**Background**
A wearer with a left leg amputated above the knee wants to walk, take stairs and stand up from a chair with help from the leg itself. A small workshop will build a powered knee and lower leg prosthesis, complete with socket, foot and boot, about 5 a year, each fitted to its wearer. It is a middle-priced product: cost matters, but after safety.

**Goals**
- Bend from straight to 120 degrees, at up to 300 degrees a second in swing.
- Give 75 N m at the knee in bursts and 20 N m lasting, from straight to 100 degrees.
- Carry a wearer of 115 kg (1,130 N), at the heel and on the ball of the foot, 120 mm ahead of the leg's axis.
- Tell standing from swinging without the wearer's help.
- If power fails, resist folding with 75 N m over the same range, yet still let the leg be straightened. The wearer must be able to let the knee fold by hand.
- Run 1.8 hours at a mean draw of 13 W. The wearer changes the battery without tools, and can also charge it in the leg.

**Constraints**
- At most 5 kg with socket and boot.
- At most 100 mm across the knee and 130 mm front to back at the calf, to go under trousers.
- Knee axis 567 mm above the ground, in a size 43 boot. The limb ends 101 mm above the knee axis; its shape comes as a scan.
- Socket and foot are aligned with standard modular couplings: pyramid with four M8 set screws, four M6 on a 36 mm square, 30 mm tube, 7 degrees of tilt each way.
- The front of the knee must not pinch fingers or cloth.
- Worn in dry weather, -10 to 40 °C. It should survive a fall from 750 mm.

**Design reasoning**

## What toe-off and stairs ask

Two cases size the leg. At toe-off 1,130 N acts 120 mm ahead of the axis: 136 N m, which forces the knee straight and bends everything below it. On stairs the drive must give 75 N m. At the heel, 48 mm behind the axis, the moment is only 54 N m.

## Where the motor goes

I take a frameless motor, 50 mm across, 0.6 N m lasting and 1.7 N m peak. Its housing of 53 mm just passes between walls 55 mm apart.

| Layout | Sized at 75 N m | Result |
|---|---|---|
| Motor and reducer on the knee axis | At least 75 / 1.7 = 44:1. Motor (28 mm with its end turns) and brake (18 mm) fill 46 of the 51 mm between the knee's thrust faces | No room for a reducer |
| Motor beside a ball screw, with a belt | Housing 53 + screw bearing 26 = 79 mm, in a shank 75 mm deep inside | Doesn't fit, even before battery and board |
| Motor on the ball screw | One slim unit, swinging on trunnions 220 mm below the knee | Chosen |

The screw is 12 x 3 and pushes a crank of 40 mm. With 90% efficiency the rod gives 1.7 x 2π x 0.9 / 0.003 = 3.2 kN.

| Bend, degrees | 0 | 60 | 107 | 120 |
|---|---|---|---|---|
| Lever, mm | 24 | 40 | 24 | 14 |
| Peak, N m | 76 | 128 | 76 | 46 |
| Lasting, N m | 27 | 45 | 27 | 16 |
| Brake against folding, N m | 83 | 140 | 83 | 50 |

A 30 mm crank has a lever of 18 mm at straight and would need 2.2 N m from the motor. A 50 mm crank needs 86 mm of stroke instead of 69, while the closed actuator gets 9 mm shorter; screw and push tube have only 3 mm to spare there.

## A knee that fails locked, but only one way

A spring-applied brake of 1.5 N m sits on the screw. Friction helps it: 1.5 x 2π / 0.003 / 0.9 = 3.5 kN at the rod, within the screw's 5.5 kN. A roller clutch between brake and screw (3.15 N m) lets a dead knee straighten. The rollers run on the screw's own end, so that journal is hardened to 60 HRC and ground. A knob in a slot of the outer wall releases the brake for as long as it is held down.

Twelve disc springs in the push rod soften heel strike. They give 1 mm, then the eye's stem lands on solid metal. Preload is only 0.3 mm of compression, so discs and shims are chosen by measure.

## The shank as frame and housing

A bare 30 mm tube with a 3 mm wall would see 136,000 x 15 / 23,500 = 87 MPa, and would leave screw and battery exposed. A 60 x 80 x 2.5 box tube holds everything. Beside the battery window, with the rear open, its rear edge sees roughly 129,000 x 41 / 201,000 = 26 MPa, before the window's corners raise it. A 22 mm bridge of rear wall stays, and a screwed-on rear cover ties it to the base.

At full extension the rotor lands on a flat 50 x 18 mm pad, 25 mm ahead of the axis. That is 136 / 0.025 = 5.4 kN, or 6.6 MPa on the pad left around its two relief holes. The block under it stands on the tube's end, so its screws don't carry this load. Just past full bend the crank meets a cross bar held by steel sleeves.

A cap on the thigh side and a visor on the knee bosses overlap over the whole range and cover the stop. From 64 degrees the cap draws the visor up. At full bend its lip stands 14 mm ahead of the frame, room for a finger that the straightening knee would catch. A fixed shield, rounded about the knee axis, fills that room: the lip's inner edge runs at a radius of 44.4 mm and the shield ends at 43.7. The stop block's two screws hold it.

## From the base to the ground

A pyramid under the base and one above the knee give the alignment. Below follow tube clamp, short pylon, S-shaped load cell, ankle block and a bought carbon foot. A driven ankle would add a second motor and more draw from a small battery; the brief doesn't ask for it. The load cell tells standing from swinging. Its gauges sit on both faces of a 2 mm web, so that twist cancels in their mean. Each face has its own amplifier: with a single channel, a fault under load could pass for swinging, and the leg would fold. When the two differ by more than twist explains, or a signal is lost, the brake closes. Both gauges share two supply cores, and a break there would make both read zero, like a swinging leg. So the controller also watches that each gauge's outputs stand near half the supply, 3.3 / 2 = 1.65 V, and closes the brake when they don't. The six thin cores fit in a 4 mm cable.

## Making five a year

No moulds or dies pay at this volume.

| Pieces | Material | Process and what it asks |
|---|---|---|
| Shank frame | 6061-T6 tube | Sawn, milled; bearing seats reamed through both walls in line |
| Knee rotor, base, stop block, ankle block | 7075-T6 | Milled; rounded inside corners |
| Actuator housing, hub, push tube, bearing ring, bosses, stop bar, pylon | 7075-T6 | Turned, then drilled; flats, slots and keyway cut |
| Motor lid | 6061-T6 | Turned and milled |
| Knee axle | 16MnCr5 | Turned, hardened, ground for the needle bearings |
| Trunnion pins, stop sleeves, rod eye, load cell | 42CrMo4 | Turned or milled; pins and cell hardened |
| Absorber plug and piston, eye bushes | Phosphor bronze | Turned; they slide on steel, the piston in the aluminium push tube |
| Port cap | Brass | Turned |
| Rear cover, socket plate | 5052-H32 | Laser-cut; the cover has two shallow bends |
| Gauge covers | Stainless 304 | Laser-cut |
| Socket, guards, cradle, drawer, small covers | PA12 | Printed in powder; the socket follows the scan |
| Stop pad, bumpers | TPU | Cut |
| Boards | FR4 | Etched, populated |

Motor, screw, brake, clutch, bearings, couplings, foot and boot are bought.

## Battery, heat and leads

The pack holds 44.4 V x 0.6 Ah = 26.6 Wh. At 13 W that is 2 hours, or 1.8 with a tenth kept back. It slides out sideways in a drawer after one thumb screw, and plugs itself in as it shuts. A charging socket sits under the base.

Going downstairs, the motor generates. Two 10 ohm resistors in parallel on the base block take 39.6² / 5 = 314 W from a flat pack's voltage.

The main board lies inside the rear cover, which cools its transistors. The stop button is outside, in a guard ring. Leads to the swinging actuator have slack; clips on the battery cradle hold the motor's leads off the push rod. The load cell's cable loops behind the pylon, so the alignment can move.

## Building and opening it

1. Build the absorber into the push tube, and the tube onto the ball nut. Fit bearings, stator and lid in the housing, then lower the screw with its rotor through the lid. Lock nut, brake and encoder follow from below.
2. Lower the actuator into the frame from the top and slide in the trunnion pins. Add cradle, stops and shield, then visor, rotor, axle and bosses.
3. Fit the base. Plug in the upper four leads with the rear cover held off, the lower five through its window.
4. Clamp on the foot, fit the socket and align.

For service, the window's hatch opens with two thumb screws.

## Check against the brief

| Target | Verdict |
|---|---|
| 0 to 120 degrees | Met: at 120 the screw has 3 mm to spare and the crank 0.5 mm to its bumper |
| 300 degrees a second | To be tested: it takes 4,200 rpm, which a flat pack may not reach; the motor's winding must first be checked at 39.6 V |
| 75 N m peak, 20 lasting, to 100 degrees | Lasting: met by calculation, 27. Peak: not shown, since 76 rests on an assumed 90% in the screw and under 88% misses. Measure that with bearings and wipers before release; if it falls short, the crank must sit lower on the rotor, for more lever at straight, and the stop bar be moved to suit |
| 75 N m without power | Missed: a brake run in and unworn holds 83 by calculation, of which friction gives a tenth. Without it a bare 75 is left and nothing for wear: the brake must grow by half, to 2.25 N m, which puts 5.2 kN on the rod, so near the screw's 5.5 that the screw must be checked, and asks for more room and a harder push on the knob. Screw, room and push must be worked out before the first leg is built; the model below still has the brake of 1.5 N m |
| Straightens when dead, folds by hand | Met by layout; the drag of a dead knee and the knob's force, about 20 N, to be tested |
| 115 kg | To be tested, on heel and toe |
| Standing or swinging | Met by layout, through the load cell; its signal under a light step is still to be worked out, and thresholds, and how far twist parts its two signals, to be set on the wearer |
| 1.8 hours at 13 W | Met only by a new, warm pack: 26.6 x 0.9 / 13 = 1.84 hours. Losing 3% to age or cold misses it, so the capacity of an old pack and at -10 °C must be worked out, and a larger pack chosen to suit |
| Battery change, charging in place | Met: one thumb screw, and a socket under the base |
| 5 kg | To be weighed: my budget is 3.85 kg, but the pieces add up to about 4.4 |
| 100 mm at the knee, 130 mm at the calf | Met: 86 and 118 |
| 567 mm, limb end at 101 mm | Met: 567 down to the tread, 101 up to the end pad's top |
| Standard couplings, 7 degrees | Met: tilted so far, the pyramid reaches 13.1 mm out in a pocket of 13.5 |
| No pinching in front | To be tested, with fingers and cloth: the stop is covered at every angle, and under the visor's raised lip the shield leaves 44.4 - 43.7 = 0.7 mm, too little for a finger |
| Dry use, -10 to 40 °C | To be tested, the pack in the cold above all |
| 750 mm fall | To be tested; the switch board stands outside and is most at risk, and needs a cover if it breaks |
| Cost | Not costed; prices for bought and machined pieces must be gathered before release |

Weak spots, open until the buyer has answered on them and the tests named here are passed:
- Beyond 107 degrees drive and brake fade to 60%.
- Peak torque at full speed would take 1.7 x 440 = 748 W, and the pack gives 666.
- A minute on stairs warms the base by an estimated 16 K. The warning comes at 48 °C, so on a 40 °C day after about half a minute; braking then moves into the motor's windings. A step down brings them up to 1,130 x 0.18 = 203 J, one in 1.5 s. Copper and iron take 68 J/K, so they warm by 2 K a second, and from 60 °C would pass the 125 °C they are made for after about half a minute. So the buzzer sounds again at 95 °C, some 18 s on, and from 105 °C the controller locks the knee as it comes straight: the wearer finishes the stairs on a stiff leg. One more step until then adds at most 12 K to the copper. This is an estimate and needs a test. If the buyer needs longer stairs in such heat, the base must get more metal or cooling surface.
- The load cell's slot roots and the socket's nylon floor are the likeliest to tire, and need a fatigue test.
- The load cell doesn't measure the ankle's moment.
- The housing is open behind the knee, which is why the leg is for dry weather only.

design.py (build123d, millimetres) builds the pieces and their assembly, and ends with product, the parts list, where each made piece names the folder of its shop programs. Its other words: bodies: what moves as one, the first standing still; joins: how the copies of a body hold; joints: a tree, each at 0 in the pose drawn; holds_by: the pair that keeps a setting, or hand, or load; stops: copies that meet at the end of a range; loops: pins that close a linkage; couples: gears, screws, belts and cables; followers: pushed along until they touch; springs: their two ends; cables: drawn only; order: each copy with the way it comes from, and how far; show: about six seconds of the product at work; stands: false if it is held, hung or bolted down; mounted: what a wall, door or bench holds; carries: the load of its use; yearly: how many are made in a year; spec: the ratings, loads, sizes and flows of such a product; drives: what moves each axis; unit: two parts of one bought reducer or screw. Part 1 of 4:

FILE: design.py
import math
from bisect import bisect
from functools import cache
from itertools import accumulate

from build123d import *


# Powered above-knee prosthesis, left leg. The shank's frame has its origin on the knee axis, z up the shank,
# the toes toward -y and the outer side toward +x. The thigh's frame is the same with the knee straight.

# ---------------------------------------------------------------- pose
KNEE_HEIGHT = 563.2
LEAN = 17
BEND = 10  # knee, from straight
KNEE_RANGE = 120
TOE_OUT = 6  # set at the tube clamp

# ---------------------------------------------------------------- fasteners
PITCH = {3: 0.5, 4: 0.7, 5: 0.8, 6: 1, 8: 1.25, 10: 1.5}
CLEAR = {3: 3.4, 4: 4.5, 5: 5.5, 6: 6.6, 10: 10.5}
SINK = 2.24  # countersink of ISO 10642, in diameters
CLINCH = {3: (4.2, 6.3, 1.5), 4: (5.4, 7.9, 2)}  # hole, diameter and height of self-clinching nuts
CLINCH_HOLE = CLINCH[3][0]
PRESS, SLIP = 0.03, 0.02  # by which the seats of needle cups are tight, and those of dowels are wide
LEAD_HOLE, LEAD_BUSH_BORE, LEAD_BUSH = 4.5, 3, 3  # where a lead passes metal
LOCATING_PIN, LOCATING_LENGTH, LOCATING_DEPTH = 3, 8, 4.5  # spring pins that clock the bolted faces

# ---------------------------------------------------------------- shank frame: box tube 60 x 80 x 2.5
WIDTH, DEPTH, CORNER = 60, 80, 4
WALL = 2.5
INSIDE = WIDTH / 2 - WALL  # width and wall are measured on each length of tube; what goes between the walls is cut to suit
FRONT = -30
CALF = FRONT + DEPTH
FRAME_END = -266
FRAME_TOP, HEAD_REAR, HEAD_RADIUS = 22, 23, 22
WINDOW_RADIUS = 6
BRIDGE_LOW, BRIDGE_HIGH = -132, -110  # what is left of the tube's rear wall
SLOPE = 7.5  # of the rear edge under the calf
HEEL_EDGE = CALF - (BRIDGE_LOW - FRAME_END) * math.tan(math.radians(SLOPE))
SLOPE_LENGTH = (BRIDGE_LOW - FRAME_END) / math.cos(math.radians(SLOPE))
PIVOT_Y, PIVOT_Z = 3, -220  # the actuator's trunnions
TRUNNION_D, TRUNNION_LENGTH, TRUNNION_SEAT = 8, 16, 10
TRUNNION_WASHER = (18, 2)  # on the inner end of each bush, it leads the actuator's side thrust into the wall
BAY_Y, BAY_Z, BAY_RADIUS = (-26, -6), (-157.5, -34.5), 2  # the battery's window in the outer wall
RELEASE_SLOT, RELEASE_SLOT_AT = (13.5, 10), (-18.5, -221)  # the brake's release knob swings in it, in the outer wall
BASE_SCREW_Z = (-251, -261)
COVER_SCREW_X, BRIDGE_SCREW_Z = 8, -119
TAPE_LOW, TAPE_WIDTH, TAPE_THICK = -241, 12, 0.2

# ---------------------------------------------------------------- knee
AXLE_D, AXLE_HALF, AXLE_FLAT, AXLE_FLAT_WIDTH = 12, 37, 0.8, 6
AXLE_COLLAR_D, AXLE_COLLAR, AXLE_SLOT = 14.5, 2, 1.5  # the collar stops in the rotor, and the slot in the end stands square to the flats
AXLE_BORE, AXLE_BORE_DEPTH = 7, 58
BOSS_D, BOSS_HIGH, BOSS_SPIGOT, BOSS_CIRCLE = 36, 7, 21, 28  # shim and thrust washer pass through the spigot's seat
BOSS_SCREW_ANGLES = (90, 210, 270, 330)  # none in the upper flanks of the seat, where the wall carries the pull of toe-off
NEEDLE_OD, NEEDLE_LENGTH = 16, 10  # HK1210
BOSS_LOW = BOSS_HIGH - NEEDLE_LENGTH
CRANK, CRANK_ANGLE = 40, 48  # the crank pin stands this far above the rear horizontal with the knee straight
CRANK_Y, CRANK_Z = CRANK * math.cos(math.radians(CRANK_ANGLE)), CRANK * math.sin(math.radians(CRANK_ANGLE))
CRANK_PIN_D, CRANK_PIN_LENGTH, PULL_THREAD = 8, 40, 8  # a screw in its pull thread draws it against the floor of its seat
ROTOR_HALF, FORK_HALF, ARM_RADIUS = 25.4, 13, 11
THRUST_D, SHIM = 20, 0.5  # each side, chosen from 0.1 to 1 to set the knee's end play
PAD_TOP, PAD_THICK, PAD_EDGE, NOSE = CRANK_Z + ARM_RADIUS, 10, 9, -34  # the pad runs from y = NOSE to PAD_EDGE between the fork's cheeks
PAD_UNDER = PAD_TOP - PAD_THICK
WEB_FOOT, WEB_HEAD, WEB_RADIUS, PAD_THREAD = -8, -1, 8.5, 11
CHEEK_POCKET, CHEEK_POCKET_AT, PAD_POCKET = (16, 8), (12, 15.5), (20, 7)
AXLE_SCREW_X, AXLE_SCREW_ANGLE = 19.5, CRANK_ANGLE - 90
# Extension stop: 136 N m at toe-off, on a lever of 25, press a flat pad of 90 Shore A with 7 MPa, and the block under it stands on the frame's end
STOP_PAD, STOP_RELIEF_D, STOP_LIP, STOP_CHANNEL = (50, 18, 4), 7, 1.5, 2.5
STOP_Y, STOP_FLOOR = NOSE + STOP_PAD[1] / 2, PAD_UNDER - STOP_PAD[2]
STOP_SPIGOT, STOP_SCREW_X, STOP_SCREW_Z = (40, 7, 12), 12, 15
FLEXION_BAR = (-13, -23)  # y, z of the stop that the crank meets just past full bend
BAR_D, BAR_HALF, BAR_THREAD, BUMPER_D, BUMPER_LENGTH = 12, INSIDE - 0.05, 14, 16, 14
BAR_SEAT, BAR_SEAT_DEPTH = 8, 5.8  # a sleeve through the wall carries each end of the bar in shear
# Knee guard: the cap turns with the thigh, and from 64 degrees of bend its rib draws the visor up after it. Angles rise from the front horizontal
GUARD_WALL, GUARD_PLAY, GUARD_RIB, RIB_ANGLE = 1.5, 0.5, 1.8, 3
VISOR_RADIUS, VISOR_EYE, VISOR_LOW, VISOR_HIGH = 47, (BOSS_D + 0.5, BOSS_D + 5), -45, 30  # its eyes turn on the knee bosses
KNEE_CAP_LOW = -40  # its edge stays above the visor's lip, and so pinches nothing against the frame
VISOR_HALF, VISOR_LAG = WIDTH / 2 + GUARD_PLAY, VISOR_HIGH - KNEE_CAP_LOW - 2 * RIB_ANGLE
KNEE_CAP_RADIUS, KNEE_CAP_HALF, KNEE_CAP_HUB = VISOR_RADIUS + GUARD_WALL + GUARD_RIB + GUARD_PLAY, VISOR_HALF + GUARD_WALL + GUARD_PLAY, 22
KNEE_CAP_FOOT, KNEE_CAP_SCREW_X, KNEE_CAP_THREAD = 6.5, 9, 7
KNEE_SHIELD_RADIUS, KNEE_SHIELD_Z, KNEE_SHIELD_FLOOR, KNEE_SHIELD_HEAD = 43.7, (-30, 21.5), 2, 8.4  # the visor's lip runs round it at 44.4; the stop block's screws hold it
SENSOR_HOLE = (2, -58)  # y, z where the knee encoder's lead enters the frame, below the crank's sweep

# ---------------------------------------------------------------- modular adapters: pyramid with four M8 set screws, four M6 on a 36 mm square, 30 mm tube
ADAPTER_Y, ADAPTER_SIDE, ADAPTER_THICK, ADAPTER_HOLES, RECEIVER_PLATE = -5, 50, 5, 36, 6
DOME_D, DOME_RADIUS, DOME_RIM = 38, 28, 1.5
DOME_APEX = DOME_RADIUS - math.sqrt(DOME_RADIUS ** 2 - (DOME_D / 2) ** 2)
NECK, NECK_Z, PYRAMID_HIGH, PYRAMID_TAPER = 13, 6.5, 9, 14  # the neck's height is from the dome's rim, the pyramid's from the neck
RECEIVER_LOW, RECEIVER_HIGH, SET_SCREW_Z, SET_SCREW_LENGTH = 1.5, 18.5, 12, 12
RECEIVER_POCKET = 27  # room for the pyramid to tilt 7 degrees
TUBE_D, CLAMP_D, CLAMP_LENGTH, CLAMP_DEPTH = 30, 34, 53, 34
PINCH_Y, PINCH_HALF, PINCH_Z = 20, 8, 5.5

# ---------------------------------------------------------------- base
BASE_LOW, BASE_TOP, LUG_TOP = -270, -256, -246
LUG_THICK, LUG_WIDTH, BASE_PLAY = 8, 13, 0.05
FLANGE_FRONT = FRONT + WALL
PORT = (-20, 25)  # charging socket, clear of the tube clamp at 7 degrees of tilt; the load cell's gland is its mirror image
PORT_THREAD, GLAND_THREAD, GLAND_LENGTH = 8, 8, 15  # circular connector M8 x 1; gland M8, whose long thread lines its hole
PORT_CAP_D, PORT_CAP_LENGTH = 16, 19.5
PORT_FLANGE_D, PORT_FLANGE, PORT_RING, CAP_MOUTH = 12, 2, (8, 1.5), 12.6  # the cap squeezes an O-ring on the socket's flange by 23%
BASE_PIN_Y, BASE_THREAD, CAP_RECESS, CAP_THREAD = -14, 10, PORT_FLANGE + 1.15, 9
BASE_POCKET, BASE_POCKET_AT = (13, 11, 9), (18.5, 13.5)  # behind the lugs, where it carries little
# Two brake resistors, TO-247, lie on the base with their legs toward each other; base, frame and adapters take their heat
RESISTOR, RESISTOR_Y, RESISTOR_HOLE, RESISTOR_THREAD = (16, 21, 5), -18.5, 15, 7
LEG_PITCH, LEG_LENGTH, LEG_RISE = 10.9, 5.5, 2.4
PROBE_AT, PROBE_D, PROBE_LENGTH = (-14, -7.5), 3, 6  # the base's thermistor
BASE_HALF, BASE_REAR = INSIDE - BASE_PLAY, HEEL_EDGE + 3

# ---------------------------------------------------------------- actuator, along z from the trunnions
HOUSING_D, HOUSING_LOW, HOUSING_TOP = 53, -6, 52
HOUSING_FLAT, FLAT_TOP = INSIDE - TRUNNION_WASHER[1] - 0.1, 10.5
LIGHT_HOLE, LIGHT_CIRCLE = (8, 13), 40  # they lighten the housing's foot
STATOR_D, STATOR_BORE, STATOR_Z, STACK, END_TURNS = 50, 35, 20, 20, 4
MAGNET_RING_D, MAGNET_RING_BORE, MAGNET_OVERHANG = 33.8, 26, 2
BEARING_BORE, BEARING_D, BEARING_WIDTH, BEARING_LIP, BEARING_LAND = 10, 26, 8, 22, 15.5  # 7000 angular contact, back to back
BEARING_LOW = HOUSING_LOW + 2
BEARING_TOP = BEARING_LOW + 2 * BEARING_WIDTH
RING_D, RING_THICK, RING_CIRCLE, RING_LIFT = 42, 3, 33, 0.3
LID_LOW, LID_SCREW_Z = 46, 49
HALL_POCKET = (13, 5, 4)  # in the lid's underside, over the terminals of the Hall sensors and the thermistor
LEAD_RADIUS, MOTOR_TURN, PHASE_ANGLES, PHASE_D, PHASE_STUB = 21.1, 170, (-20, 0, 20), 1.4, 12  # the stator is turned so that its phase leads stand at +x
SCREW_D, LEAD, SCREW_TOP, SCREW_END_D = 12, 3, 137, 8
COLLAR_D, COLLAR_Z, COLLAR = 15, 28, 3  # the screw's thrust enters the hub over this collar
HUB_RECESS, HUB_TOP, HUB_RIM = 23, 49, 34  # the nut sinks into the hub at full bend, and the rim runs close in the lid
KEY, KEY_LENGTH, KEY_Z, KEY_DEPTH, KEYWAY = 3, 10, 21, 1.8, 1.4  # DIN 6885
LOCK_NUT_D, LOCK_NUT = 18, 6  # it stands out under the housing, for a hook spanner
BRAKE_D, BRAKE_LENGTH, BRAKE_CIRCLE, BRAKE_HUB_D = 48, 18, 42, 16
BRAKE_PLATE, BRAKE_DISC, BRAKE_MIDDLE, BRAKE_DISC_D = 2, 1.6, 0.8, 36
BRAKE_END, JOURNAL_END = HOUSING_LOW - BRAKE_LENGTH, BEARING_LOW - LOCK_NUT - 0.5
# Hand release: the yoke's cam stubs draw the armature back as its knob is pushed down with about 20 N, and the brake's springs return it
YOKE_Z, YOKE_INSIDE, YOKE_ARM, YOKE_BOW, YOKE_STUB, RELEASE_ANGLE = -15, 23.2, (2, 6), (25, 1.5, 4), (5, 5), 8
KNOB_Y, KNOB_Z, KNOB_SEAT = -20.5, -2, INSIDE - 1
CLUTCH_D, CLUTCH_LENGTH = 12, 12  # HF0812
PIN_END, PIN_SCREW_X, PIN_SCREW_SEAT = 14.5, 19.5, (5, 11)  # the trunnion pins stop on the floors of their seats
PIN_HOLE, PIN_THREAD, PIN_SLOT, DOG_POINT = 2.7, 5, (1.5, 0.8), (2.5, 2)  # a set screw's dog point enters each pin's cross hole, which lies along the slot in its end
RING_THREAD, BRAKE_THREAD, SPANNER_HOLE, SPANNER_CIRCLE = 8, 8, (2, 3), 17

# ---------------------------------------------------------------- push rod, along z from the crank pin
NUT_D, NUT_LENGTH, NUT_FLANGE_D, NUT_FLANGE, NUT_CIRCLE, NUT_FLATS, NUT_PILOT = 22, 30, 38, 6, 30, 23, (18, 2)
TUBE_LOW, TUBE_TOP, TUBE_FLANGE, TUBE_WAIST, TUBE_HEAD, TUBE_CONE = -117, -11, 6, 17, 25, 10
CHAMBER_D, WEB, SCREW_ROOM_D = 20.3, 2.5, 13
# Shock absorber: four packs of three disc springs hold the piston against the plug with 1.1 kN; at 4.3 kN the stem lands on the web
DISC_D, DISC_BORE, DISC, DISC_NEST, DISC_PACKS, SPRING_FITTED = 20, 10.2, 1.1, 3, 4, 14.7  # 15 long when free; stack and shims are chosen by measure for 0.3 of preload
PLUG_THREAD, PLUG_LENGTH, PISTON_LENGTH, ABSORBER_TRAVEL = 22, 6, 7, 1  # M22 x 1, run down to its shoulder with thread lock
PLUG_Z = TUBE_TOP - PLUG_LENGTH
PISTON_Z = PLUG_Z - PISTON_LENGTH / 2
CHAMBER_FLOOR = PLUG_Z - PISTON_LENGTH - SPRING_FITTED - 2 * SHIM
CROSS_PIN_D, CROSS_PIN_LENGTH, SLOT_SPARE = 4, 24, 0.5
EYE_D, EYE_HALF, EYE_BORE, EYE_COLLAR, EYE_NECK, STEM_D, STEM_PLAY = 20, 7, 10, 5.8, 13, 10, 0.04
EYE_PLAY = 0.07  # the bushes close by 0.025 as they are pressed in

# ---------------------------------------------------------------- covers, boards and battery; u runs up the rear slope
COVER_WIDTH, COVER_THICK, COVER_BEND, COVER_LOW = 57, 2, 2, -3
GUARD_LENGTH, GUARD_SLOPE = 38, math.degrees(math.atan2(CALF - HEAD_REAR, FRAME_TOP - BRIDGE_HIGH))  # above the bridge the cover shuts in the ball screw
COVER_SCREW_U = 4.5
WINDOW_U, WINDOW = 22.5, (42, 21)  # reaches the lower plugs
THUMB_X, THUMB_U = 23, 63
HATCH_TOP, HATCH_HIGH, HATCH_WALL = 52, 7, 1.5
BOARD = 1.6
MAIN_SIZE, MAIN_U, MAIN_LIFT, MAIN_HOLES = (52, 90), 75, 3, [(x, y) for x in (-21.5, 21.5) for y in (-31, 23)]
PANEL_SIZE, PANEL_U, PANEL_LIFT, PANEL_HOLES = (56, 54), 112, 14, [(x, y) for x in (-22.5, 22.5) for y in (-22.5, 14)]
HEADER_U, HEADER_PINS, HEADER_PITCH = 111, 6, 2.54  # joins the two boards through the cover
BUTTON, BUZZER = (20, 1), (14.5, -12)  # on the switch board
BUTTON_BODY, BUTTON_HIGH = (10, 9.4, 9), 20
SHROUD_WAIST, SHROUD_BORE, SHROUD_WALL, SHROUD_PROUD = 14, 16, 1.5, 2  # the guard round the button
PAD_U, PAD_SIZE = 88, (36, 30, 3.5)  # thermal pad behind the transistors, squeezed by 14%
ENCODER_D, ENCODER_FLATS, ENCODER_HOLES, ENCODER_LIFT = 35, (-6, 12), 13, 5
MAGNET_D, MAGNET_HIGH, MAGNET_SINK = 6, 3, 1
CAP_BORE, CAP_WALL, CAP_HIGH, DUCT = 37, 1.5, 17, (9, 7.5)  # knee encoder's cover
BATTERY, BATTERY_TOP, BATTERY_PAD, CRADLE_WALL = (48, 16, 112), -43, 2, 1.5
BATTERY_X, BATTERY_Y = WIDTH / 2 - BATTERY_PAD - BATTERY[0] / 2, sum(BAY_Y) / 2
DRAWER_END, DRAWER_PLAY, DOOR, DRAWER_SCREW = -21.5, 0.3, 1.5, (-0.5, -120)
SWELLING, PACK_END = 1.4, 6  # the pocket holds the pack by its ends, and leaves the cells 9% to swell
PACK_PLUG, PACK_SOCKET, PACK_JOINT = (8, 10.2, 5.2), 12, (-4, BATTERY_Y, -38.7)  # XT30U; the two meet here as the drawer shuts
WING_Z, WING_PLAY, CLIP_X, CLIP_HIGH = (-130, -110), 0.35, 20.3, 6  # the cradle's wings and their cable clips
CLIPS = ((-121, 3, 27), (-84, -5, 20))  # z
LEAD_EXIT = (-24, -68)  # x, z where the pack's leads leave the cradle
# Sockets with their plugs: width, height, length on the board, length beyond its edge
PLUGS = {"XT30": (10.2, 5.2, 13, 9), "MR30": (12.2, 5.2, 13, 9), "Micro-Fit": (9.7, 5.6, 8.9, 8), "SH4": (6, 2.9, 4.5, 2), "SH6": (8, 2.9, 4.5, 2),
         "PicoBlade 2": (4.3, 3.4, 4.5, 2), "PicoBlade 4": (6.8, 3.4, 4.5, 2)}
TOP_PLUGS = {"battery": -18, "hall": -5.5, "knee": 4, "phases": 17}  # x along the main board's upper edge
LOW_PLUGS = {"resistor": -20.3, "base": -8.8, "brake": 2, "screw": 10.7, "cell": 18.6}  # and along its lower edge
BATTERY_PINS = [(TOP_PLUGS["battery"] + x, MAIN_SIZE[1] / 2 - PLUGS["XT30"][2]) for x in (2.5, -2.5)]  # XT30PW
MOTOR_PINS = [(TOP_PLUGS["phases"] + x, MAIN_SIZE[1] / 2 - PLUGS["MR30"][2]) for x in (-3.5, 0, 3.5)]  # MR30PW
RESISTOR_PINS = [(LOW_PLUGS["resistor"] + x, 7.9 - MAIN_SIZE[1] / 2) for x in (1.5, -1.5)]  # Micro-Fit 43650
RESISTOR_PEG = (LOW_PLUGS["resistor"], RESISTOR_PINS[0][1] - 4.32)

# ---------------------------------------------------------------- pylon, load cell, ankle and foot, in the foot's frame
CELL_THICK, CELL_DEPTH, CELL_HIGH, CELL_TOP = 24, 42, 62, -327
CELL_SLOT, CELL_SLOT_LENGTH, CELL_ARM = 5, 26, 14  # between heel and toe the slots' reamed roots swing by 215 and 240 MPa each way
CELL_MID, CELL_LOW = CELL_TOP - CELL_HIGH / 2, CELL_TOP - CELL_HIGH
GAUGE_POCKET_D, GAUGE_WEB, GAUGE_COVER_D, GAUGE_COVER = 16, 2, 19, 0.5  # a gauge on each face of the web, so that twist cancels
CELL_LEAD_D, SLEEVE_D, SLEEVE_DEPTH = 4, 6, 14
CELL_BOSS_D, CELL_BOSS, CELL_THREAD, CELL_PIN_Y = 16, 10, 14, 11  # the threads lie in a boss at each end, and stop 10 short of the slots
BOSS_SEAT_D, BOSS_SEAT = CELL_BOSS_D + 0.1, CELL_BOSS + 0.5  # in pylon and ankle block
CHANNEL_X, CHANNEL_Z, CHANNEL, SHIELD_SCREW_Z, SHIELD_THREAD = -8.5, (-362, -340), (4, 1.5), -365.5, 7  # in the front face: the trimming resistors' potted channel, and the shield's screw
PYLON_LENGTH, PYLON_BORE, BOLT_FLOOR = CLAMP_DEPTH + 1, 24, 19  # its end stands on the floor of the tube clamp
ANKLE_NECK_D, ANKLE_NECK = 27, 13
ANKLE_STEP_Y, ANKLE_STEP, ANKLE_STEP_RADIUS = -6, 24, 6  # the front is cut away where the foot spring has taken the moment over
ANKLE_SIZE, BOLT_ROOM_D, KEEL_THREAD = (42, 28, 44), 17, 13
ANKLE_HOLE_D, ANKLE_HOLE_Y = 10, 5  # across the block, between the rows of bolts
KEEL_WIDTH, KEEL_THICK, KEEL_BOLT_X, KEEL_BOLT_Z = 44, 7, 14.5, (-413, -437)
KEEL_FLOOR, SHELL_TOP, SHELL_WALL = -536, -478, 9
KEEL_FRONT = ((14, -450), (4, -481), (-28, -507), (-80, -524), (-125, -531), (-158, -532))
KEEL_BACK = ((-125, KEEL_FLOOR), (-80, -530), (-24, -513), (10, -485), (14 + KEEL_THICK, -450))
HEEL_SPRING = ((-85, -529), (-50, -521), (-10, -524), (30, -531), (48, -532))
SHELL_ROOM = ((51, KEEL_FLOOR), (-161, KEEL_FLOOR), (-161, -528), (-95, -519), (-38, -497), (-30, -470), (40, -470), (51, -510))

# ---------------------------------------------------------------- socket, in the thigh's frame
SOCKET_SEAT = PAD_TOP + ADAPTER_THICK + DOME_RIM + RECEIVER_HIGH + RECEIVER_PLATE
# Rows: z, x0, x1, front, rear, fullness behind, fullness ahead, y of the widest line, tilt up to the hip
SOCKET_ROWS = ((65, -29, 29, -34, 24, 2.9, 2.9, -5, 0), (87, -44, 42, -48, 39, 2.4, 2.4, -5, 0), (120, -56, 49, -54, 51, 2.2, 2.2, -2, 0),
               (175, -68, 53, -57, 64, 2.1, 2.1, 3, 4), (235, -80, 56, -60, 74, 2.4, 2.2, 8, 12), (262, -83, 58, -61, 77, 2.7, 2.3, 10, 15))
# The brim flares all round; behind and on the inner side it turns out into the shelf that the ischium sits on
BRIM_OUTSIDE = ((274, -87, 60, -64, 84, 2.8, 2.3, 10, 15), (282, -97, 65, -71, 101, 2.9, 2.3, 10, 15), (292, -99, 66, -73, 104, 2.9, 2.3, 10, 15))
BRIM_INSIDE = ((274, -85, 59, -63, 80, 2.8, 2.3, 10, 15), (283, -91, 62, -67, 89, 2.9, 2.3, 10, 15), (292, -104, 69, -77, 108, 2.9, 2.3, 10, 15))
BRIM_Z, BRIM_RADIUS = 289, 2.5
# The moment at toe-off, 130 N m, leaves the floor and its cove at about 11 MPa; sintered nylon lasts at 15 to 18
SOCKET_WALL, SOCKET_FLOOR, SOCKET_COVE, LOW_WALL, LOW_ROWS, END_PAD = 3, 14, 5, 5, 2, 15  # the wall is thicker at the lowest rows
SOCKET_PLATE, SOCKET_PLATE_SIDE, SOCKET_PLATE_CORNER = 5, 54, 12  # it reaches to the cove, and is bedded in epoxy
FLOOR_SLEEVE_D = 10  # the screws clamp on these sleeves, so that the nylon's creep doesn't slacken them
VALVE_Z, VALVE_D, VALVE_SEAT = 117, 16, 59

# ---------------------------------------------------------------- boot, size 43, in the foot's frame; rows as for the socket, without the tilt
SOLE_ROWS = ((-574, -45, 45, -176, 78, 3.1, 2.5, -100), (-562, -51, 51, -188, 86, 3.1, 2.5, -100), (-548, -51, 51, -195, 87, 3.1, 2.5, -100),
             (-537, -50, 50, -197, 83, 3.1, 2.5, -100), (-524, -48, 48, -188, 79, 3.1, 2.5, -100), (-508, -47, 47, -174, 77, 3.1, 2.5, -100))
TREAD_LINE = ((100, -560), (55, -566), (0, -567), (-50, -567), (-100, -565), (-145, -558), (-185, -548), (-220, -537))
WELT_LINE = ((100, -528), (50, -529), (0, -531), (-50, -535), (-100, -533), (-145, -526), (-185, -518), (-220, -511))
FOOTBED_LINE = ((100, -540), (50, -541), (0, -543), (-50, -547), (-100, -548), (-145, -544), (-185, -536), (-220, -528))
ARCH_NOTCH = ((-6, -572), (-36, -563), (-56, -562), (-78, -572))
HEEL_FLUTES = (-542, -553)  # heights of the two flutes at the heel
UPPER_ROWS = ((-552, -46, 46, -184, 80, 3.1, 2.5, -100), (-530, -46, 46, -183, 77, 3.1, 2.5, -100), (-520, -44, 44, -179, 74, 3.1, 2.5, -94),
              (-513, -42, 42, -165, 72, 3, 2.4, -76), (-508, -41, 41, -134, 70, 2.9, 2.2, -45), (-497, -39, 39, -108, 67, 2.7, 2.1, -20),
              (-480, -37, 37, -81, 63, 2.5, 2.1, -5), (-458, -36, 36, -62, 60, 2.4, 2.2, 0), (-435, -36, 36, -56, 62, 2.4, 2.3, 0),
              (-405, -37, 37, -52, 64, 2.4, 2.4, 0), (-388, -36, 36, -47, 64, 2.4, 2.4, 0), (-368, -34, 34, -36, 64, 2.4, 2.4, 0))
LEATHER = 2.5
COLLAR_LINE = ((100, -413), (55, -406), (20, -401), (0, -396), (-20, -389), (-50, -386), (-120, -386), (-220, -386))
THROAT = ((0, -360), (0, -450), (-50, -503), (-130, -503), (-130, -360))  # the tongue lies sunk between the eyestays
THROAT_WIDTH, TONGUE_TOP, TONGUE_WIDTH = 24, -377, 34
QUARTER = ((100, -370), (-24, -370), (-16, -440), (-33, -470), (-61, -499), (-46, -520), (-44, -560), (-6, -560), (46, -474), (100, -468))  # canvas, sewn in between heel counter and eyestay
EYELET_Z = (-398, -417, -436, -454, -469, -482, -492, -500)
EYELET_X, LACE_D = 19, 3.4

# ---------------------------------------------------------------- frames of the links
SHANK = Pos(0, 0, KNEE_HEIGHT) * Rot(-LEAN, 0, 0)
THIGH = SHANK * Rot(-BEND, 0, 0)
FOOT = SHANK * Rot(0, 0, TOE_OUT)
REAR = Location(Plane((0, HEEL_EDGE, FRAME_END), x_dir=(-1, 0, 0), z_dir=(0, math.cos(math.radians(SLOPE)), -math.sin(math.radians(SLOPE)))))  # in the shank


def linkage(bend):
    """The actuator's tilt and its length from trunnions to crank pin."""
    y, z = (CRANK * f(math.radians(CRANK_ANGLE - bend)) for f in (math.cos, math.sin))
    return math.degrees(math.atan2(y - PIVOT_Y, z - PIVOT_Z)), math.hypot(y - PIVOT_Y, z - PIVOT_Z)


TILT, REACH = linkage(BEND)
ACTUATOR = SHANK * Pos(0, PIVOT_Y, PIVOT_Z) * Rot(-TILT, 0, 0)
ROD = ACTUATOR * Pos(0, 0, REACH)


# ---------------------------------------------------------------- places of holes and screws: z points out of the work
def spot(point, outward):
    return Location(Plane(point, z_dir=outward))


def round_about(diameter, z, angles, up=1):
    return [spot((diameter / 2 * math.cos(math.radians(a)), diameter / 2 * math.sin(math.radians(a)), z), (0, 0, up)) for a in angles]


def on_sides(x, y, z):
    return [spot((side * x, y, z), (side, 0, 0)) for side in (-1, 1)]


DIAGONALS = (45, 135, 225, 315)
BOSS_PLACES = [Location(Plane((side * WIDTH / 2, 0, 0), x_dir=(0, side, 0), z_dir=(side, 0, 0))) for side in (-1, 1)]
BOSS_SCREWS = round_about(BOSS_CIRCLE, BOSS_HIGH, BOSS_SCREW_ANGLES)
BOSS_ENCODER_HOLES = round_about(2 * ENCODER_HOLES, BOSS_HIGH, (0, 180))
BOSS_HOLES = [boss * place for boss in BOSS_PLACES for place in round_about(BOSS_CIRCLE, 0, BOSS_SCREW_ANGLES)]
STOP_SCREWS = on_sides(WIDTH / 2, *FLEXION_BAR)
BLOCK_SCREWS = [spot((x, FRONT, STOP_SCREW_Z), (0, -1, 0)) for x in (-STOP_SCREW_X, STOP_SCREW_X)]
DRAWER_HOLE = spot((WIDTH / 2, *DRAWER_SCREW), (1, 0, 0))
BASE_SCREWS = [place for z in BASE_SCREW_Z for place in on_sides(WIDTH / 2, 0, z)]
FRONT_SCREW = spot((0, FRONT, BASE_SCREW_Z[1]), (0, -1, 0))
TRUNNIONS = on_sides(WIDTH / 2, PIVOT_Y, PIVOT_Z)
SENSOR_ENTRY = spot((WIDTH / 2, *SENSOR_HOLE), (1, 0, 0))
BRIDGE_HOLES = [spot((x, CALF, BRIDGE_SCREW_Z), (0, 1, 0)) for x in (-COVER_SCREW_X, COVER_SCREW_X)]
COVER_HOLES = [REAR * Pos(x, COVER_SCREW_U, 0) for x in (-COVER_SCREW_X, COVER_SCREW_X)]
BASE_PIN = spot((0, BASE_PIN_Y, BASE_LOW), (0, 0, -1))
RESISTOR_PLACES = [Pos(side * LEG_LENGTH, RESISTOR_Y, BASE_TOP) * Rot(0, 0, -90 * side) for side in (-1, 1)]
RESISTOR_HOLES = [place * Pos(0, RESISTOR_HOLE) for place in RESISTOR_PLACES]
PROBE_HOLE = Pos(*PROBE_AT, BASE_TOP)
ADAPTER_PATTERN = [Pos(x * ADAPTER_HOLES / 2, y * ADAPTER_HOLES / 2) for x in (-1, 1) for y in (-1, 1)]
PAD_MIDDLE = Pos(0, ADAPTER_Y, PAD_TOP)
PAD_HOLES = [PAD_MIDDLE * place for place in ADAPTER_PATTERN]
AXLE_SCREWS = [Rot(AXLE_SCREW_ANGLE, 0, 0) * spot((x, ARM_RADIUS, 0), (0, 1, 0)) for x in (-AXLE_SCREW_X, AXLE_SCREW_X)]
CRANK_SCREW, CRANK_MOUTH = on_sides(ROTOR_HALF, CRANK_Y, CRANK_Z)
CHEEK_POCKETS = on_sides(ROTOR_HALF, *CHEEK_POCKET_AT)
NOSE_HOLES = [spot((x, NOSE, PAD_TOP - 4.5), (0, -1, 0)) for x in (-KNEE_CAP_SCREW_X, KNEE_CAP_SCREW_X)]
PIN_SCREWS = [spot((x, PIN_SCREW_SEAT[1], 0), (0, 1, 0)) for x in (-PIN_SCREW_X, PIN_SCREW_X)]
RING_SCREWS = round_about(RING_CIRCLE, BEARING_TOP + RING_LIFT + RING_THICK, DIAGONALS)
RING_HOLES = round_about(RING_CIRCLE, BEARING_TOP, DIAGONALS)
BRAKE_HOLES = round_about(BRAKE_CIRCLE, HOUSING_LOW, (90, 210, 330), -1)
LIGHT_HOLES = round_about(LIGHT_CIRCLE, HOUSING_LOW, (63, 117, 243, 270, 297), -1)
KNOB_PLACE = spot((KNOB_SEAT, KNOB_Y, KNOB_Z), (1, 0, 0))
LID_SCREWS = [Rot(0, 0, a) * spot((HOUSING_D / 2, 0, LID_SCREW_Z), (1, 0, 0)) for a in DIAGONALS]
PHASE_HOLES = round_about(2 * LEAD_RADIUS, HOUSING_TOP + 1, PHASE_ANGLES)
HALL_HOLE = round_about(2 * LEAD_RADIUS, HOUSING_TOP + 1, (MOTOR_TURN,))[0]
NUT_HOLES = round_about(NUT_CIRCLE, TUBE_LOW, (30, 150, 210, 330), -1)
SPANNER_HOLES = round_about(SPANNER_CIRCLE, TUBE_TOP, (0, 180))
CELL_PINS = [spot((0, -CELL_PIN_Y, CELL_TOP), (0, 0, 1)), spot((0, CELL_PIN_Y, CELL_LOW), (0, 0, -1))]
KEEL_HOLES = [spot((x, ANKLE_SIZE[1] / 2, z), (0, 1, 0)) for x in (-KEEL_BOLT_X, KEEL_BOLT_X) for z in KEEL_BOLT_Z]
ANKLE_HOLE = spot((ANKLE_SIZE[0] / 2, ANKLE_HOLE_Y, sum(KEEL_BOLT_Z) / 2), (1, 0, 0))
SET_SCREWS = [Rot(0, 0, a) * Pos(NECK / 2 + (SET_SCREW_Z - NECK_Z) * math.tan(math.radians(PYRAMID_TAPER)), 0, SET_SCREW_Z) * Rot(0, 90 + PYRAMID_TAPER, 0)
              * Pos(0, 0, SET_SCREW_LENGTH) for a in range(0, 360, 90)]  # square to the pyramid's faces, from the dome's rim

# ---------------------------------------------------------------- half sections of the turned pieces: diameter, z and chamfer at each corner
BOSS = ((NEEDLE_OD - PRESS, BOSS_LOW, 0.5), (BOSS_SPIGOT - 0.03, BOSS_LOW, 0.4), (BOSS_SPIGOT - 0.03, 0), (BOSS_D, 0, 0.3), (BOSS_D, BOSS_HIGH, 0.3), (NEEDLE_OD - PRESS, BOSS_HIGH, 0.5))
AXLE_SHOULDER = ROTOR_HALF - AXLE_COLLAR - 0.1
AXLE = ((0, -AXLE_HALF), (AXLE_D - 0.01, -AXLE_HALF, 0.8), (AXLE_D - 0.01, AXLE_SHOULDER), (AXLE_COLLAR_D, AXLE_SHOULDER), (AXLE_COLLAR_D, AXLE_SHOULDER + AXLE_COLLAR),
        (AXLE_D - 0.01, AXLE_SHOULDER + AXLE_COLLAR), (AXLE_D - 0.01, AXLE_HALF, 0.8), (MAGNET_D + 0.1, AXLE_HALF), (MAGNET_D + 0.1, AXLE_HALF - MAGNET_SINK), (0, AXLE_HALF - MAGNET_SINK))
STOP_BAR = ((0, -BAR_HALF), (BAR_D, -BAR_HALF, 0.5), (BAR_D, BAR_HALF, 0.5), (0, BAR_HALF))
STOP_SLEEVE = ((CLEAR[5], -8), (BAR_SEAT - 0.03, -8, 0.3), (BAR_SEAT - 0.03, 0), (11, 0), (11, 1), (CLEAR[5], 1))
TRUNNION_PIN = ((0, 0), (TRUNNION_D - 0.01, 0, 0.7), (TRUNNION_D - 0.01, TRUNNION_LENGTH, 0.4), (0, TRUNNION_LENGTH))
HOUSING = ((BEARING_LIP, HOUSING_LOW, 0.3), (HOUSING_D, HOUSING_LOW, 0.5), (HOUSING_D, HOUSING_TOP, 0.3), (STATOR_D + 0.05, HOUSING_TOP, 0.4), (STATOR_D + 0.05, STATOR_Z),
           (STATOR_D - 2, STATOR_Z), (STATOR_D - 2, BEARING_TOP), (BEARING_D, BEARING_TOP, 0.4), (BEARING_D, BEARING_LOW), (BEARING_LIP, BEARING_LOW))
LID = ((STATOR_BORE, LID_LOW, 0.3), (STATOR_D, LID_LOW, 0.4), (STATOR_D, HOUSING_TOP), (HOUSING_D, HOUSING_TOP), (HOUSING_D, HOUSING_TOP + 1, 0.3), (STATOR_BORE, HOUSING_TOP + 1, 0.5))
RING = ((BEARING_LIP, BEARING_TOP), (BEARING_D - 0.6, BEARING_TOP), (BEARING_D - 0.6, BEARING_TOP + RING_LIFT), (RING_D, BEARING_TOP + RING_LIFT, 0.3),
        (RING_D, BEARING_TOP + RING_LIFT + RING_THICK, 0.3), (BEARING_LIP, BEARING_TOP + RING_LIFT + RING_THICK, 0.3))
MAGNET_LOW, MAGNET_TOP = STATOR_Z - MAGNET_OVERHANG, STATOR_Z + STACK + MAGNET_OVERHANG
HUB = ((BEARING_BORE, BEARING_TOP, 0.3), (BEARING_LAND, BEARING_TOP), (BEARING_LAND, MAGNET_LOW - 1), (MAGNET_RING_BORE - 0.03, MAGNET_LOW - 1, 0.5), (MAGNET_RING_BORE - 0.03, MAGNET_TOP),
       (MAGNET_RING_BORE + 2, MAGNET_TOP), (MAGNET_RING_BORE + 2, LID_LOW), (HUB_RIM, LID_LOW, 0.3), (HUB_RIM, HUB_TOP, 0.3), (HUB_RECESS, HUB_TOP, 0.5), (HUB_RECESS, COLLAR_Z),
       (BEARING_BORE, COLLAR_Z, 0.3))
HEAD_LOW, PILOT_TOP = CHAMBER_FLOOR - WEB, TUBE_LOW + NUT_PILOT[1]
PUSH_TUBE = ((NUT_PILOT[0], TUBE_LOW, 0.5), (NUT_FLANGE_D, TUBE_LOW, 0.3), (NUT_FLANGE_D, TUBE_LOW + TUBE_FLANGE, 0.3), (TUBE_WAIST, TUBE_LOW + TUBE_FLANGE), (TUBE_WAIST, HEAD_LOW - TUBE_CONE),
             (TUBE_HEAD, HEAD_LOW), (TUBE_HEAD, TUBE_TOP, 0.4), (PLUG_THREAD, TUBE_TOP), (PLUG_THREAD, PLUG_Z + 2), (PLUG_THREAD + 0.2, PLUG_Z + 2), (PLUG_THREAD + 0.2, PLUG_Z),
             (CHAMBER_D, PLUG_Z), (CHAMBER_D, CHAMBER_FLOOR), (0, CHAMBER_FLOOR), (0, HEAD_LOW), (SCREW_ROOM_D, HEAD_LOW), (SCREW_ROOM_D, PILOT_TOP + 0.3), (NUT_PILOT[0], PILOT_TOP + 0.3))
PLUG = ((EYE_NECK, PLUG_Z, 0.3), (PLUG_THREAD, PLUG_Z, 0.5), (PLUG_THREAD, TUBE_TOP, 0.6), (EYE_NECK, TUBE_TOP, 0.3))
PISTON = ((STEM_D, -PISTON_LENGTH / 2, 0.3), (CHAMBER_D - 0.08, -PISTON_LENGTH / 2, 0.3), (CHAMBER_D - 0.08, PISTON_LENGTH / 2, 0.3), (STEM_D, PISTON_LENGTH / 2, 0.3))
STEM = ((0, CHAMBER_FLOOR + ABSORBER_TRAVEL), (STEM_D - STEM_PLAY, CHAMBER_FLOOR + ABSORBER_TRAVEL, 0.5), (STEM_D - STEM_PLAY, PLUG_Z), (EYE_NECK - STEM_PLAY, PLUG_Z),
        (EYE_NECK - STEM_PLAY, -5), (0, -5))
EYE_BUSH = ((CRANK_PIN_D + EYE_PLAY, 0.2 - EYE_HALF), (EYE_BORE + 0.03, 0.2 - EYE_HALF, 0.3), (EYE_BORE + 0.03, 0), (14, 0), (14, EYE_COLLAR, 0.4), (CRANK_PIN_D + EYE_PLAY, EYE_COLLAR, 0.4))
PORT_CAP = ((0, -PORT_CAP_LENGTH), (PORT_CAP_D, -PORT_CAP_LENGTH, 1), (PORT_CAP_D, 0, 0.4), (CAP_MOUTH, 0), (CAP_MOUTH, -CAP_RECESS), (0, -CAP_RECESS))
PYLON = ((BOSS_SEAT_D, 0, 0.3), (TUBE_D - 0.03, 0, 0.5), (TUBE_D - 0.03, PYLON_LENGTH, 0.8), (PYLON_BORE, PYLON_LENGTH, 0.5), (PYLON_BORE, BOLT_FLOOR), (CLEAR[10], BOLT_FLOOR),
         (CLEAR[10], BOSS_SEAT), (BOSS_SEAT_D, BOSS_SEAT))


# ---------------------------------------------------------------- helpers
UP = (Align.CENTER, Align.CENTER, Align.MIN)
DOWN = (Align.CENTER, Align.CENTER, Align.MAX)


def corners(section):
    """The radius and z of each corner of a half section, with its chamfers cut."""
    points, out = [(c[0] / 2, c[1]) for c in section], []
    for k, corner in enumerate(section):
        (r, z), size = points[k], corner[2] if len(corner) > 2 else 0
        for r1, z1 in (points[k - 1], points[(k + 1) % len(points)]) if size else ():
            length = math.hypot(r1 - r, z1 - z)
            out.append((r + (r1 - r) * size / length, z + (z1 - z) * size / length))
        if not size:
            out.append((r, z))
    return out


def half_section(section):
    with BuildSketch(Plane.XZ) as sketch:
        Polygon(*corners(section), align=None)
    return sketch.sketch


def sleeve(bore, outside, low, high, edge=0):
    with BuildPart() as ring:
        revolve(half_section(((bore, low), (outside, low, edge), (outside, high, edge), (bore, high))), Axis.Z)
    return ring.part


def drill_point(d):
    return d / 2 / math.tan(math.radians(59))


def drilled(d, depth):
    """A blind hole from z = 0 down, with the drill's point."""
    with BuildPart() as hole:
        revolve(half_section(((0, -depth - drill_point(d)), (d, -depth), (d, 0), (0, 0))), Axis.Z)
    return hole.part


def tapped(d, depth, pitch=None):
    """A blind thread from z = 0 down; its core hole goes three pitches further."""
    pitch = pitch or PITCH[d]
    core, floor = d - pitch, -depth - 3 * pitch
    with BuildPart() as hole:
        revolve(half_section(((0, floor - drill_point(core)), (core, floor), (core, -depth), (d, -depth), (d, 0), (0, 0))), Axis.Z)
    return hole.part


def bore(d, depth, mouth=0):
    """A plain hole from z = 0 down; mouth: the diameter of its 90 degree countersink."""
    with BuildPart() as hole:
        revolve(half_section(((0, -depth), (d, -depth), *(((d, (d - mouth) / 2), (mouth, 0)) if mouth else ((d, 0),)), (0, 0))), Axis.Z)
    return hole.part


# ---------------------------------------------------------------- lofted bodies
def loft_section(x, y0, y1, z0, z1, n_above, n_below, mid):
    """The outline across X at x: y0 to y1 wide at height mid, z0 to z1 high. n: 2 an ellipse, 3 full, 6 nearly square."""
    y, half, edges = (y0 + y1) / 2, (y1 - y0) / 2, []
    for high, power in ((z1 - mid, n_above), (z0 - mid, n_below)):
        turns = [k * math.pi / 400 for k in range(401)]
        rise = [abs(math.sin(t)) ** (2 / power) if 0 < k < 400 else 0 for k, t in enumerate(turns)]
        fine = [Vector(x, y + half * math.copysign(abs(math.cos(t)) ** (2 / power), math.cos(t)), mid + high * r) for t, r in zip(turns, rise)]
        run = [0, *accumulate((b - a).length for a, b in zip(fine, fine[1:]))]
        spots = [(bisect(run, s := run[-1] * k / 12) - 1, s) for k in range(1, 12)]
        points = [fine[0], *(fine[i] + (fine[i + 1] - fine[i]) * ((s - run[i]) / (run[i + 1] - run[i])) for i, s in spots), fine[-1]]
        ways = [Vector(0, 0, way * high).normalized() * (run[-1] / 12) for way in (1, -1)]
        edges.append(Edge.make_spline(points, ways, parameters=list(range(13)), scale=False))
    return Wire(edges)


def even_rows(rows, count=22):
    """Rows at even steps, on curves that pass through the given ones and never overshoot them."""
    steps = [math.hypot(b[0] - a[0], max(abs(v - u) for u, v in zip(a[1:5], b[1:5]))) for a, b in zip(rows, rows[1:])]
    rates = [[(v - u) / h for u, v in zip(a, b)] for a, b, h in zip(rows, rows[1:], steps)]
    slopes = [rates[0], *([2 * p * q / (p + q) if p * q > 0 else 0 for p, q in zip(a, b)] for a, b in zip(rates, rates[1:])), rates[-1]]
    out = []
    for i in range(count):
        s, k = i * sum(steps) / (count - 1), 0
        while k < len(steps) - 1 and s > steps[k]:
            s, k = s - steps[k], k + 1
        t, h = s / steps[k], steps[k]
        out.append([(1 + 2 * t) * (1 - t) ** 2 * a + t * (1 - t) ** 2 * h * p + t * t * (3 - 2 * t) * b + t * t * (t - 1) * h * q
                    for a, b, p, q in zip(rows[k], rows[k + 1], slopes[k], slopes[k + 1])])
    return out


@cache
def upright_body(rows, inset=0.0, drop=0.0):
    """A smooth solid through rows (z, x0, x1, front, rear, fullness behind, fullness ahead, y of the widest line), drawn in by inset and lowered by drop."""
    at = Plane((0, 0, 0), x_dir=(0, 0, 1), z_dir=(0, 1, 0))
    rows = [(z - drop, x0 + inset, x1 - inset, y0 + inset, y1 - inset, *rest) for z, x0, x1, y0, y1, *rest in rows]
    return Solid.make_loft([at * loft_section(*row) for row in even_rows(rows)])


def socket_body(rows):
    """A smooth solid through the socket's rows, each tilted toward the hip."""
    flat = Plane((0, 0, 0), x_dir=(0, 0, 1), z_dir=(0, 1, 0))
    return Solid.make_loft([Pos(0, 0, z) * Rot(0, -tilt, 0) * (flat * loft_section(0, *row)) for z, *row, tilt in even_rows(rows, 34)])


@cache
def socket_room():
    """The hollow of the socket, from its floor up."""
    walls = [LOW_WALL if k < LOW_ROWS else SOCKET_WALL for k in range(len(SOCKET_ROWS + BRIM_INSIDE))]
    with BuildPart() as room:
        add(socket_body([(z + SOCKET_WALL, x0 + wall, x1 - wall, y0 + wall, y1 - wall, *rest) for (z, x0, x1, y0, y1, *rest), wall in zip(SOCKET_ROWS + BRIM_INSIDE, walls)]))
        split(bisect_by=Plane.XY.offset(SOCKET_SEAT + SOCKET_FLOOR))
        fillet(room.faces().sort_by(Axis.Z)[0].edges(), SOCKET_COVE)
    return room.part


def side_prism(points, half=80):
    """An outline in y and z, drawn across x."""
    with BuildPart() as prism:
        with BuildSketch(Plane.YZ):
            Polygon(*points, align=None)
        extrude(amount=half, both=True)
    return prism.part


def under_line(line, depth=60, half=80):
    """All that lies under a smooth line in y and z."""
    with BuildPart() as room:
        with BuildSketch(Plane.YZ):
            with BuildLine():
                Spline(*line)
                floor = min(z for _, z in line) - depth
                Polyline(line[-1], (line[-1][0], floor), (line[0][0], floor), line[0])
            make_face()
        extrude(amount=half, both=True)
    return room.part


# ---------------------------------------------------------------- shank
def frame_outline():
    with BuildSketch(Plane.YZ) as outline:
        Polygon((FRONT, FRAME_TOP), (FRONT, FRAME_END), (HEEL_EDGE, FRAME_END), (CALF, BRIDGE_LOW), (CALF, BRIDGE_HIGH), (HEAD_REAR, FRAME_TOP), align=None)
        fillet(outline.vertices().group_by(Axis.Y)[-1].sort_by(Axis.X)[-1], HEAD_RADIUS)
    return outline.sketch


def bay_outline(grow=0.0):
    with BuildSketch(Plane.YZ) as outline:
        with Locations((sum(BAY_Y) / 2, sum(BAY_Z) / 2)):
            RectangleRounded(BAY_Y[1] - BAY_Y[0] + 2 * grow, BAY_Z[1] - BAY_Z[0] + 2 * grow, BAY_RADIUS + grow)
    return outline.sketch


def release_outline():
    with BuildSketch(Plane.YZ) as outline:
        with Locations(RELEASE_SLOT_AT):
            SlotOverall(*RELEASE_SLOT, rotation=90)
    return outline.sketch

def make_shank_frame():
    with BuildPart() as frame:
        with BuildSketch(Plane.XY.offset(FRAME_END)):
            with Locations((0, FRONT + DEPTH / 2)):
                RectangleRounded(WIDTH, DEPTH, CORNER)
                RectangleRounded(WIDTH - 2 * WALL, DEPTH - 2 * WALL, CORNER - WALL, mode=Mode.SUBTRACT)
        extrude(amount=FRAME_TOP - FRAME_END)
        with BuildSketch(Plane.XZ.offset(-CALF)):  # the rear wall is opened above and below the bridge
            with Locations((0, BRIDGE_HIGH)):
                RectangleRounded(2 * INSIDE, 200, WINDOW_RADIUS, align=(Align.CENTER, Align.MIN))
            with Locations((0, BRIDGE_LOW)):
                RectangleRounded(2 * INSIDE, 200, WINDOW_RADIUS, align=(Align.CENTER, Align.MAX))
        extrude(amount=CORNER + 0.5, mode=Mode.SUBTRACT)
        extrude(frame_outline(), amount=WIDTH / 2, both=True, mode=Mode.INTERSECT)
        extrude(bay_outline(), amount=WIDTH, mode=Mode.SUBTRACT)
        extrude(release_outline(), amount=WIDTH, mode=Mode.SUBTRACT)
        for places, d in ((BOSS_PLACES, BOSS_SPIGOT), (TRUNNIONS, TRUNNION_SEAT), (STOP_SCREWS, BAR_SEAT)):  # reamed through both walls in line
            with Locations(*places):
                add(bore(d, WALL, d + 0.8), mode=Mode.SUBTRACT)
        for places, d in ((BOSS_HOLES, 3), (BRIDGE_HOLES, CLINCH[4][0]), (BASE_SCREWS + [FRONT_SCREW], CLEAR[5]), (BLOCK_SCREWS, CLEAR[4]), ([DRAWER_HOLE], CLEAR[3]),
                          ([SENSOR_ENTRY], LEAD_HOLE)):
            with Locations(*places):
                add(bore(d, WALL), mode=Mode.SUBTRACT)
    return frame.part


def make_knee_boss():
    with BuildPart() as boss:
        revolve(half_section(BOSS), Axis.Z)
        with Locations(*BOSS_SCREWS):
            add(bore(CLEAR[3], BOSS_HIGH, 3 * SINK), mode=Mode.SUBTRACT)
        with Locations(*BOSS_ENCODER_HOLES):
            add(bore(3, BOSS_HIGH), mode=Mode.SUBTRACT)
    return boss.part


def make_stop_bar():
    with BuildPart() as bar:
        revolve(half_section(STOP_BAR), Axis.Z)
        with Locations(spot((0, 0, BAR_HALF), (0, 0, 1)), spot((0, 0, -BAR_HALF), (0, 0, -1))):
            add(tapped(5, BAR_THREAD), mode=Mode.SUBTRACT)
            add(bore(BAR_SEAT, BAR_SEAT_DEPTH), mode=Mode.SUBTRACT)
    return bar.part


def make_stop_sleeve():
    with BuildPart() as part:
        revolve(half_section(STOP_SLEEVE), Axis.Z)
    return part.part


def make_bumper():
    with BuildPart() as bumper:
        Cylinder(BUMPER_D / 2, BUMPER_LENGTH)
        Hole(BAR_D / 2)
    return bumper.part


def stop_plan():
    with BuildSketch(Plane.XY.offset(FRAME_TOP)) as plan:
        with Locations((0, STOP_Y)):
            RectangleRounded(WIDTH, STOP_PAD[1] + 2 * STOP_LIP, 1)
    return plan.sketch


def spigot_plan():
    with BuildSketch(Plane.XY.offset(FRAME_TOP)) as plan:
        with Locations((0, FRONT + WALL)):
            RectangleRounded(*STOP_SPIGOT[:2], 1.5, align=(Align.CENTER, Align.MIN))
    return plan.sketch


def make_stop_block():
    with BuildPart() as block:
        extrude(stop_plan(), amount=STOP_FLOOR + STOP_CHANNEL - FRAME_TOP)
        extrude(spigot_plan(), amount=-STOP_SPIGOT[2])
        with Locations((0, STOP_Y, STOP_FLOOR)):  # the channel that keeps the pad from spreading
            Box(WIDTH, STOP_PAD[1], STOP_CHANNEL, align=UP, mode=Mode.SUBTRACT)
        with Locations(*BLOCK_SCREWS):
            add(bore(4, WALL + STOP_SPIGOT[1]), mode=Mode.SUBTRACT)
    return block.part


STOP_RELIEFS = [Pos(hole.position.X, hole.position.Y - STOP_Y, STOP_PAD[2]) for hole in PAD_HOLES[0::2]]


def make_stop_pad():
    with BuildPart() as pad:
        Box(*STOP_PAD, align=UP)
        with Locations(*STOP_RELIEFS):  # under the rotor's tapped holes
            Hole(STOP_RELIEF_D / 2)
    return pad.part


def base_plan(half, z):
    with BuildSketch(Plane.XY.offset(z)) as plan:
        Polygon((-half, FLANGE_FRONT), (half, FLANGE_FRONT), (half, BASE_REAR), (-half, BASE_REAR), align=None)
        fillet(plan.vertices().group_by(Axis.Y)[0], 2)
    return plan.sketch


def lug_plan(side):
    with BuildSketch(Plane.XY.offset(BASE_TOP)) as plan:
        with Locations((side * (BASE_HALF - LUG_THICK / 2), 0)):
            RectangleRounded(LUG_THICK, LUG_WIDTH, 1.5)
    return plan.sketch


def make_base_block():
    with BuildPart() as base:
        extrude(base_plan(WIDTH / 2, BASE_LOW), amount=FRAME_END - BASE_LOW)  # the frame's end bears on this flange
        extrude(base_plan(BASE_HALF, FRAME_END), amount=BASE_TOP - FRAME_END)
        for side in (-1, 1):
            extrude(lug_plan(side), amount=LUG_TOP - BASE_TOP)
        split(bisect_by=Plane(REAR), keep=Keep.BOTTOM)
        with BuildSketch(Plane.XY.offset(BASE_TOP)):
            with Locations(*[(side * BASE_POCKET_AT[0], BASE_POCKET_AT[1]) for side in (-1, 1)]):
                RectangleRounded(*BASE_POCKET[:2], 5)
        extrude(amount=-BASE_POCKET[2], mode=Mode.SUBTRACT)
        with Locations(*on_sides(BASE_HALF, 0, BASE_SCREW_Z[0])):
            add(bore(5, LUG_THICK), mode=Mode.SUBTRACT)
        with Locations(*COVER_HOLES):
            add(tapped(4, BASE_THREAD), mode=Mode.SUBTRACT)
        with Locations(*on_sides(BASE_HALF, 0, BASE_SCREW_Z[1]), FRONT_SCREW * Pos(0, 0, -WALL)):
            add(tapped(5, BASE_THREAD - 1), mode=Mode.SUBTRACT)
        with Locations((0, 0, BASE_TOP)):
            add(bore(CLEAR[10], BASE_TOP - BASE_LOW, 10 * SINK), mode=Mode.SUBTRACT)
        for x, d in ((PORT[0], PORT_THREAD), (-PORT[0], GLAND_THREAD)):
            with Locations((x, PORT[1], BASE_TOP)):
                add(bore(d, BASE_TOP - BASE_LOW), mode=Mode.SUBTRACT)
        with Locations(*RESISTOR_HOLES):
            add(tapped(3, RESISTOR_THREAD), mode=Mode.SUBTRACT)
        with Locations(PROBE_HOLE):
            add(drilled(PROBE_D + 0.1, PROBE_LENGTH), mode=Mode.SUBTRACT)
        with Locations(BASE_PIN):
            add(drilled(LOCATING_PIN, LOCATING_DEPTH), mode=Mode.SUBTRACT)
    return base.part


def make_port_cap():
    with BuildPart() as cap:
        revolve(half_section(PORT_CAP), Axis.Z)
        with Locations((0, 0, -CAP_RECESS)):
            add(tapped(PORT_THREAD, CAP_THREAD, 1), mode=Mode.SUBTRACT)
    return cap.part


COVER_BEND_U = SLOPE_LENGTH - COVER_BEND * math.tan(math.radians(SLOPE / 2))
COVER_TAB = BRIDGE_HIGH - BRIDGE_LOW - (SLOPE_LENGTH - COVER_BEND_U) - COVER_BEND * math.tan(math.radians(GUARD_SLOPE / 2))


def cover_face():
    with BuildSketch() as face:
        with Locations((0, COVER_LOW)):
            Rectangle(COVER_WIDTH, COVER_BEND_U - COVER_LOW, align=(Align.CENTER, Align.MIN))
        fillet(face.vertices().group_by(Axis.Y)[0], 2)
        with Locations((-COVER_SCREW_X, COVER_SCREW_U), (COVER_SCREW_X, COVER_SCREW_U)):
            Circle(CLEAR[4] / 2, mode=Mode.SUBTRACT)
        with Locations((-THUMB_X, THUMB_U), (THUMB_X, THUMB_U), *[(x, MAIN_U + y) for x, y in MAIN_HOLES], *[(x, PANEL_U + y) for x, y in PANEL_HOLES]):
            Circle(CLINCH_HOLE / 2, mode=Mode.SUBTRACT)
        with Locations((0, WINDOW_U)):
            RectangleRounded(*WINDOW, 3, mode=Mode.SUBTRACT)
        with Locations((0, HEADER_U)):
            RectangleRounded(HEADER_PINS * HEADER_PITCH + 4, 6, 1.5, mode=Mode.SUBTRACT)
    return face.sketch
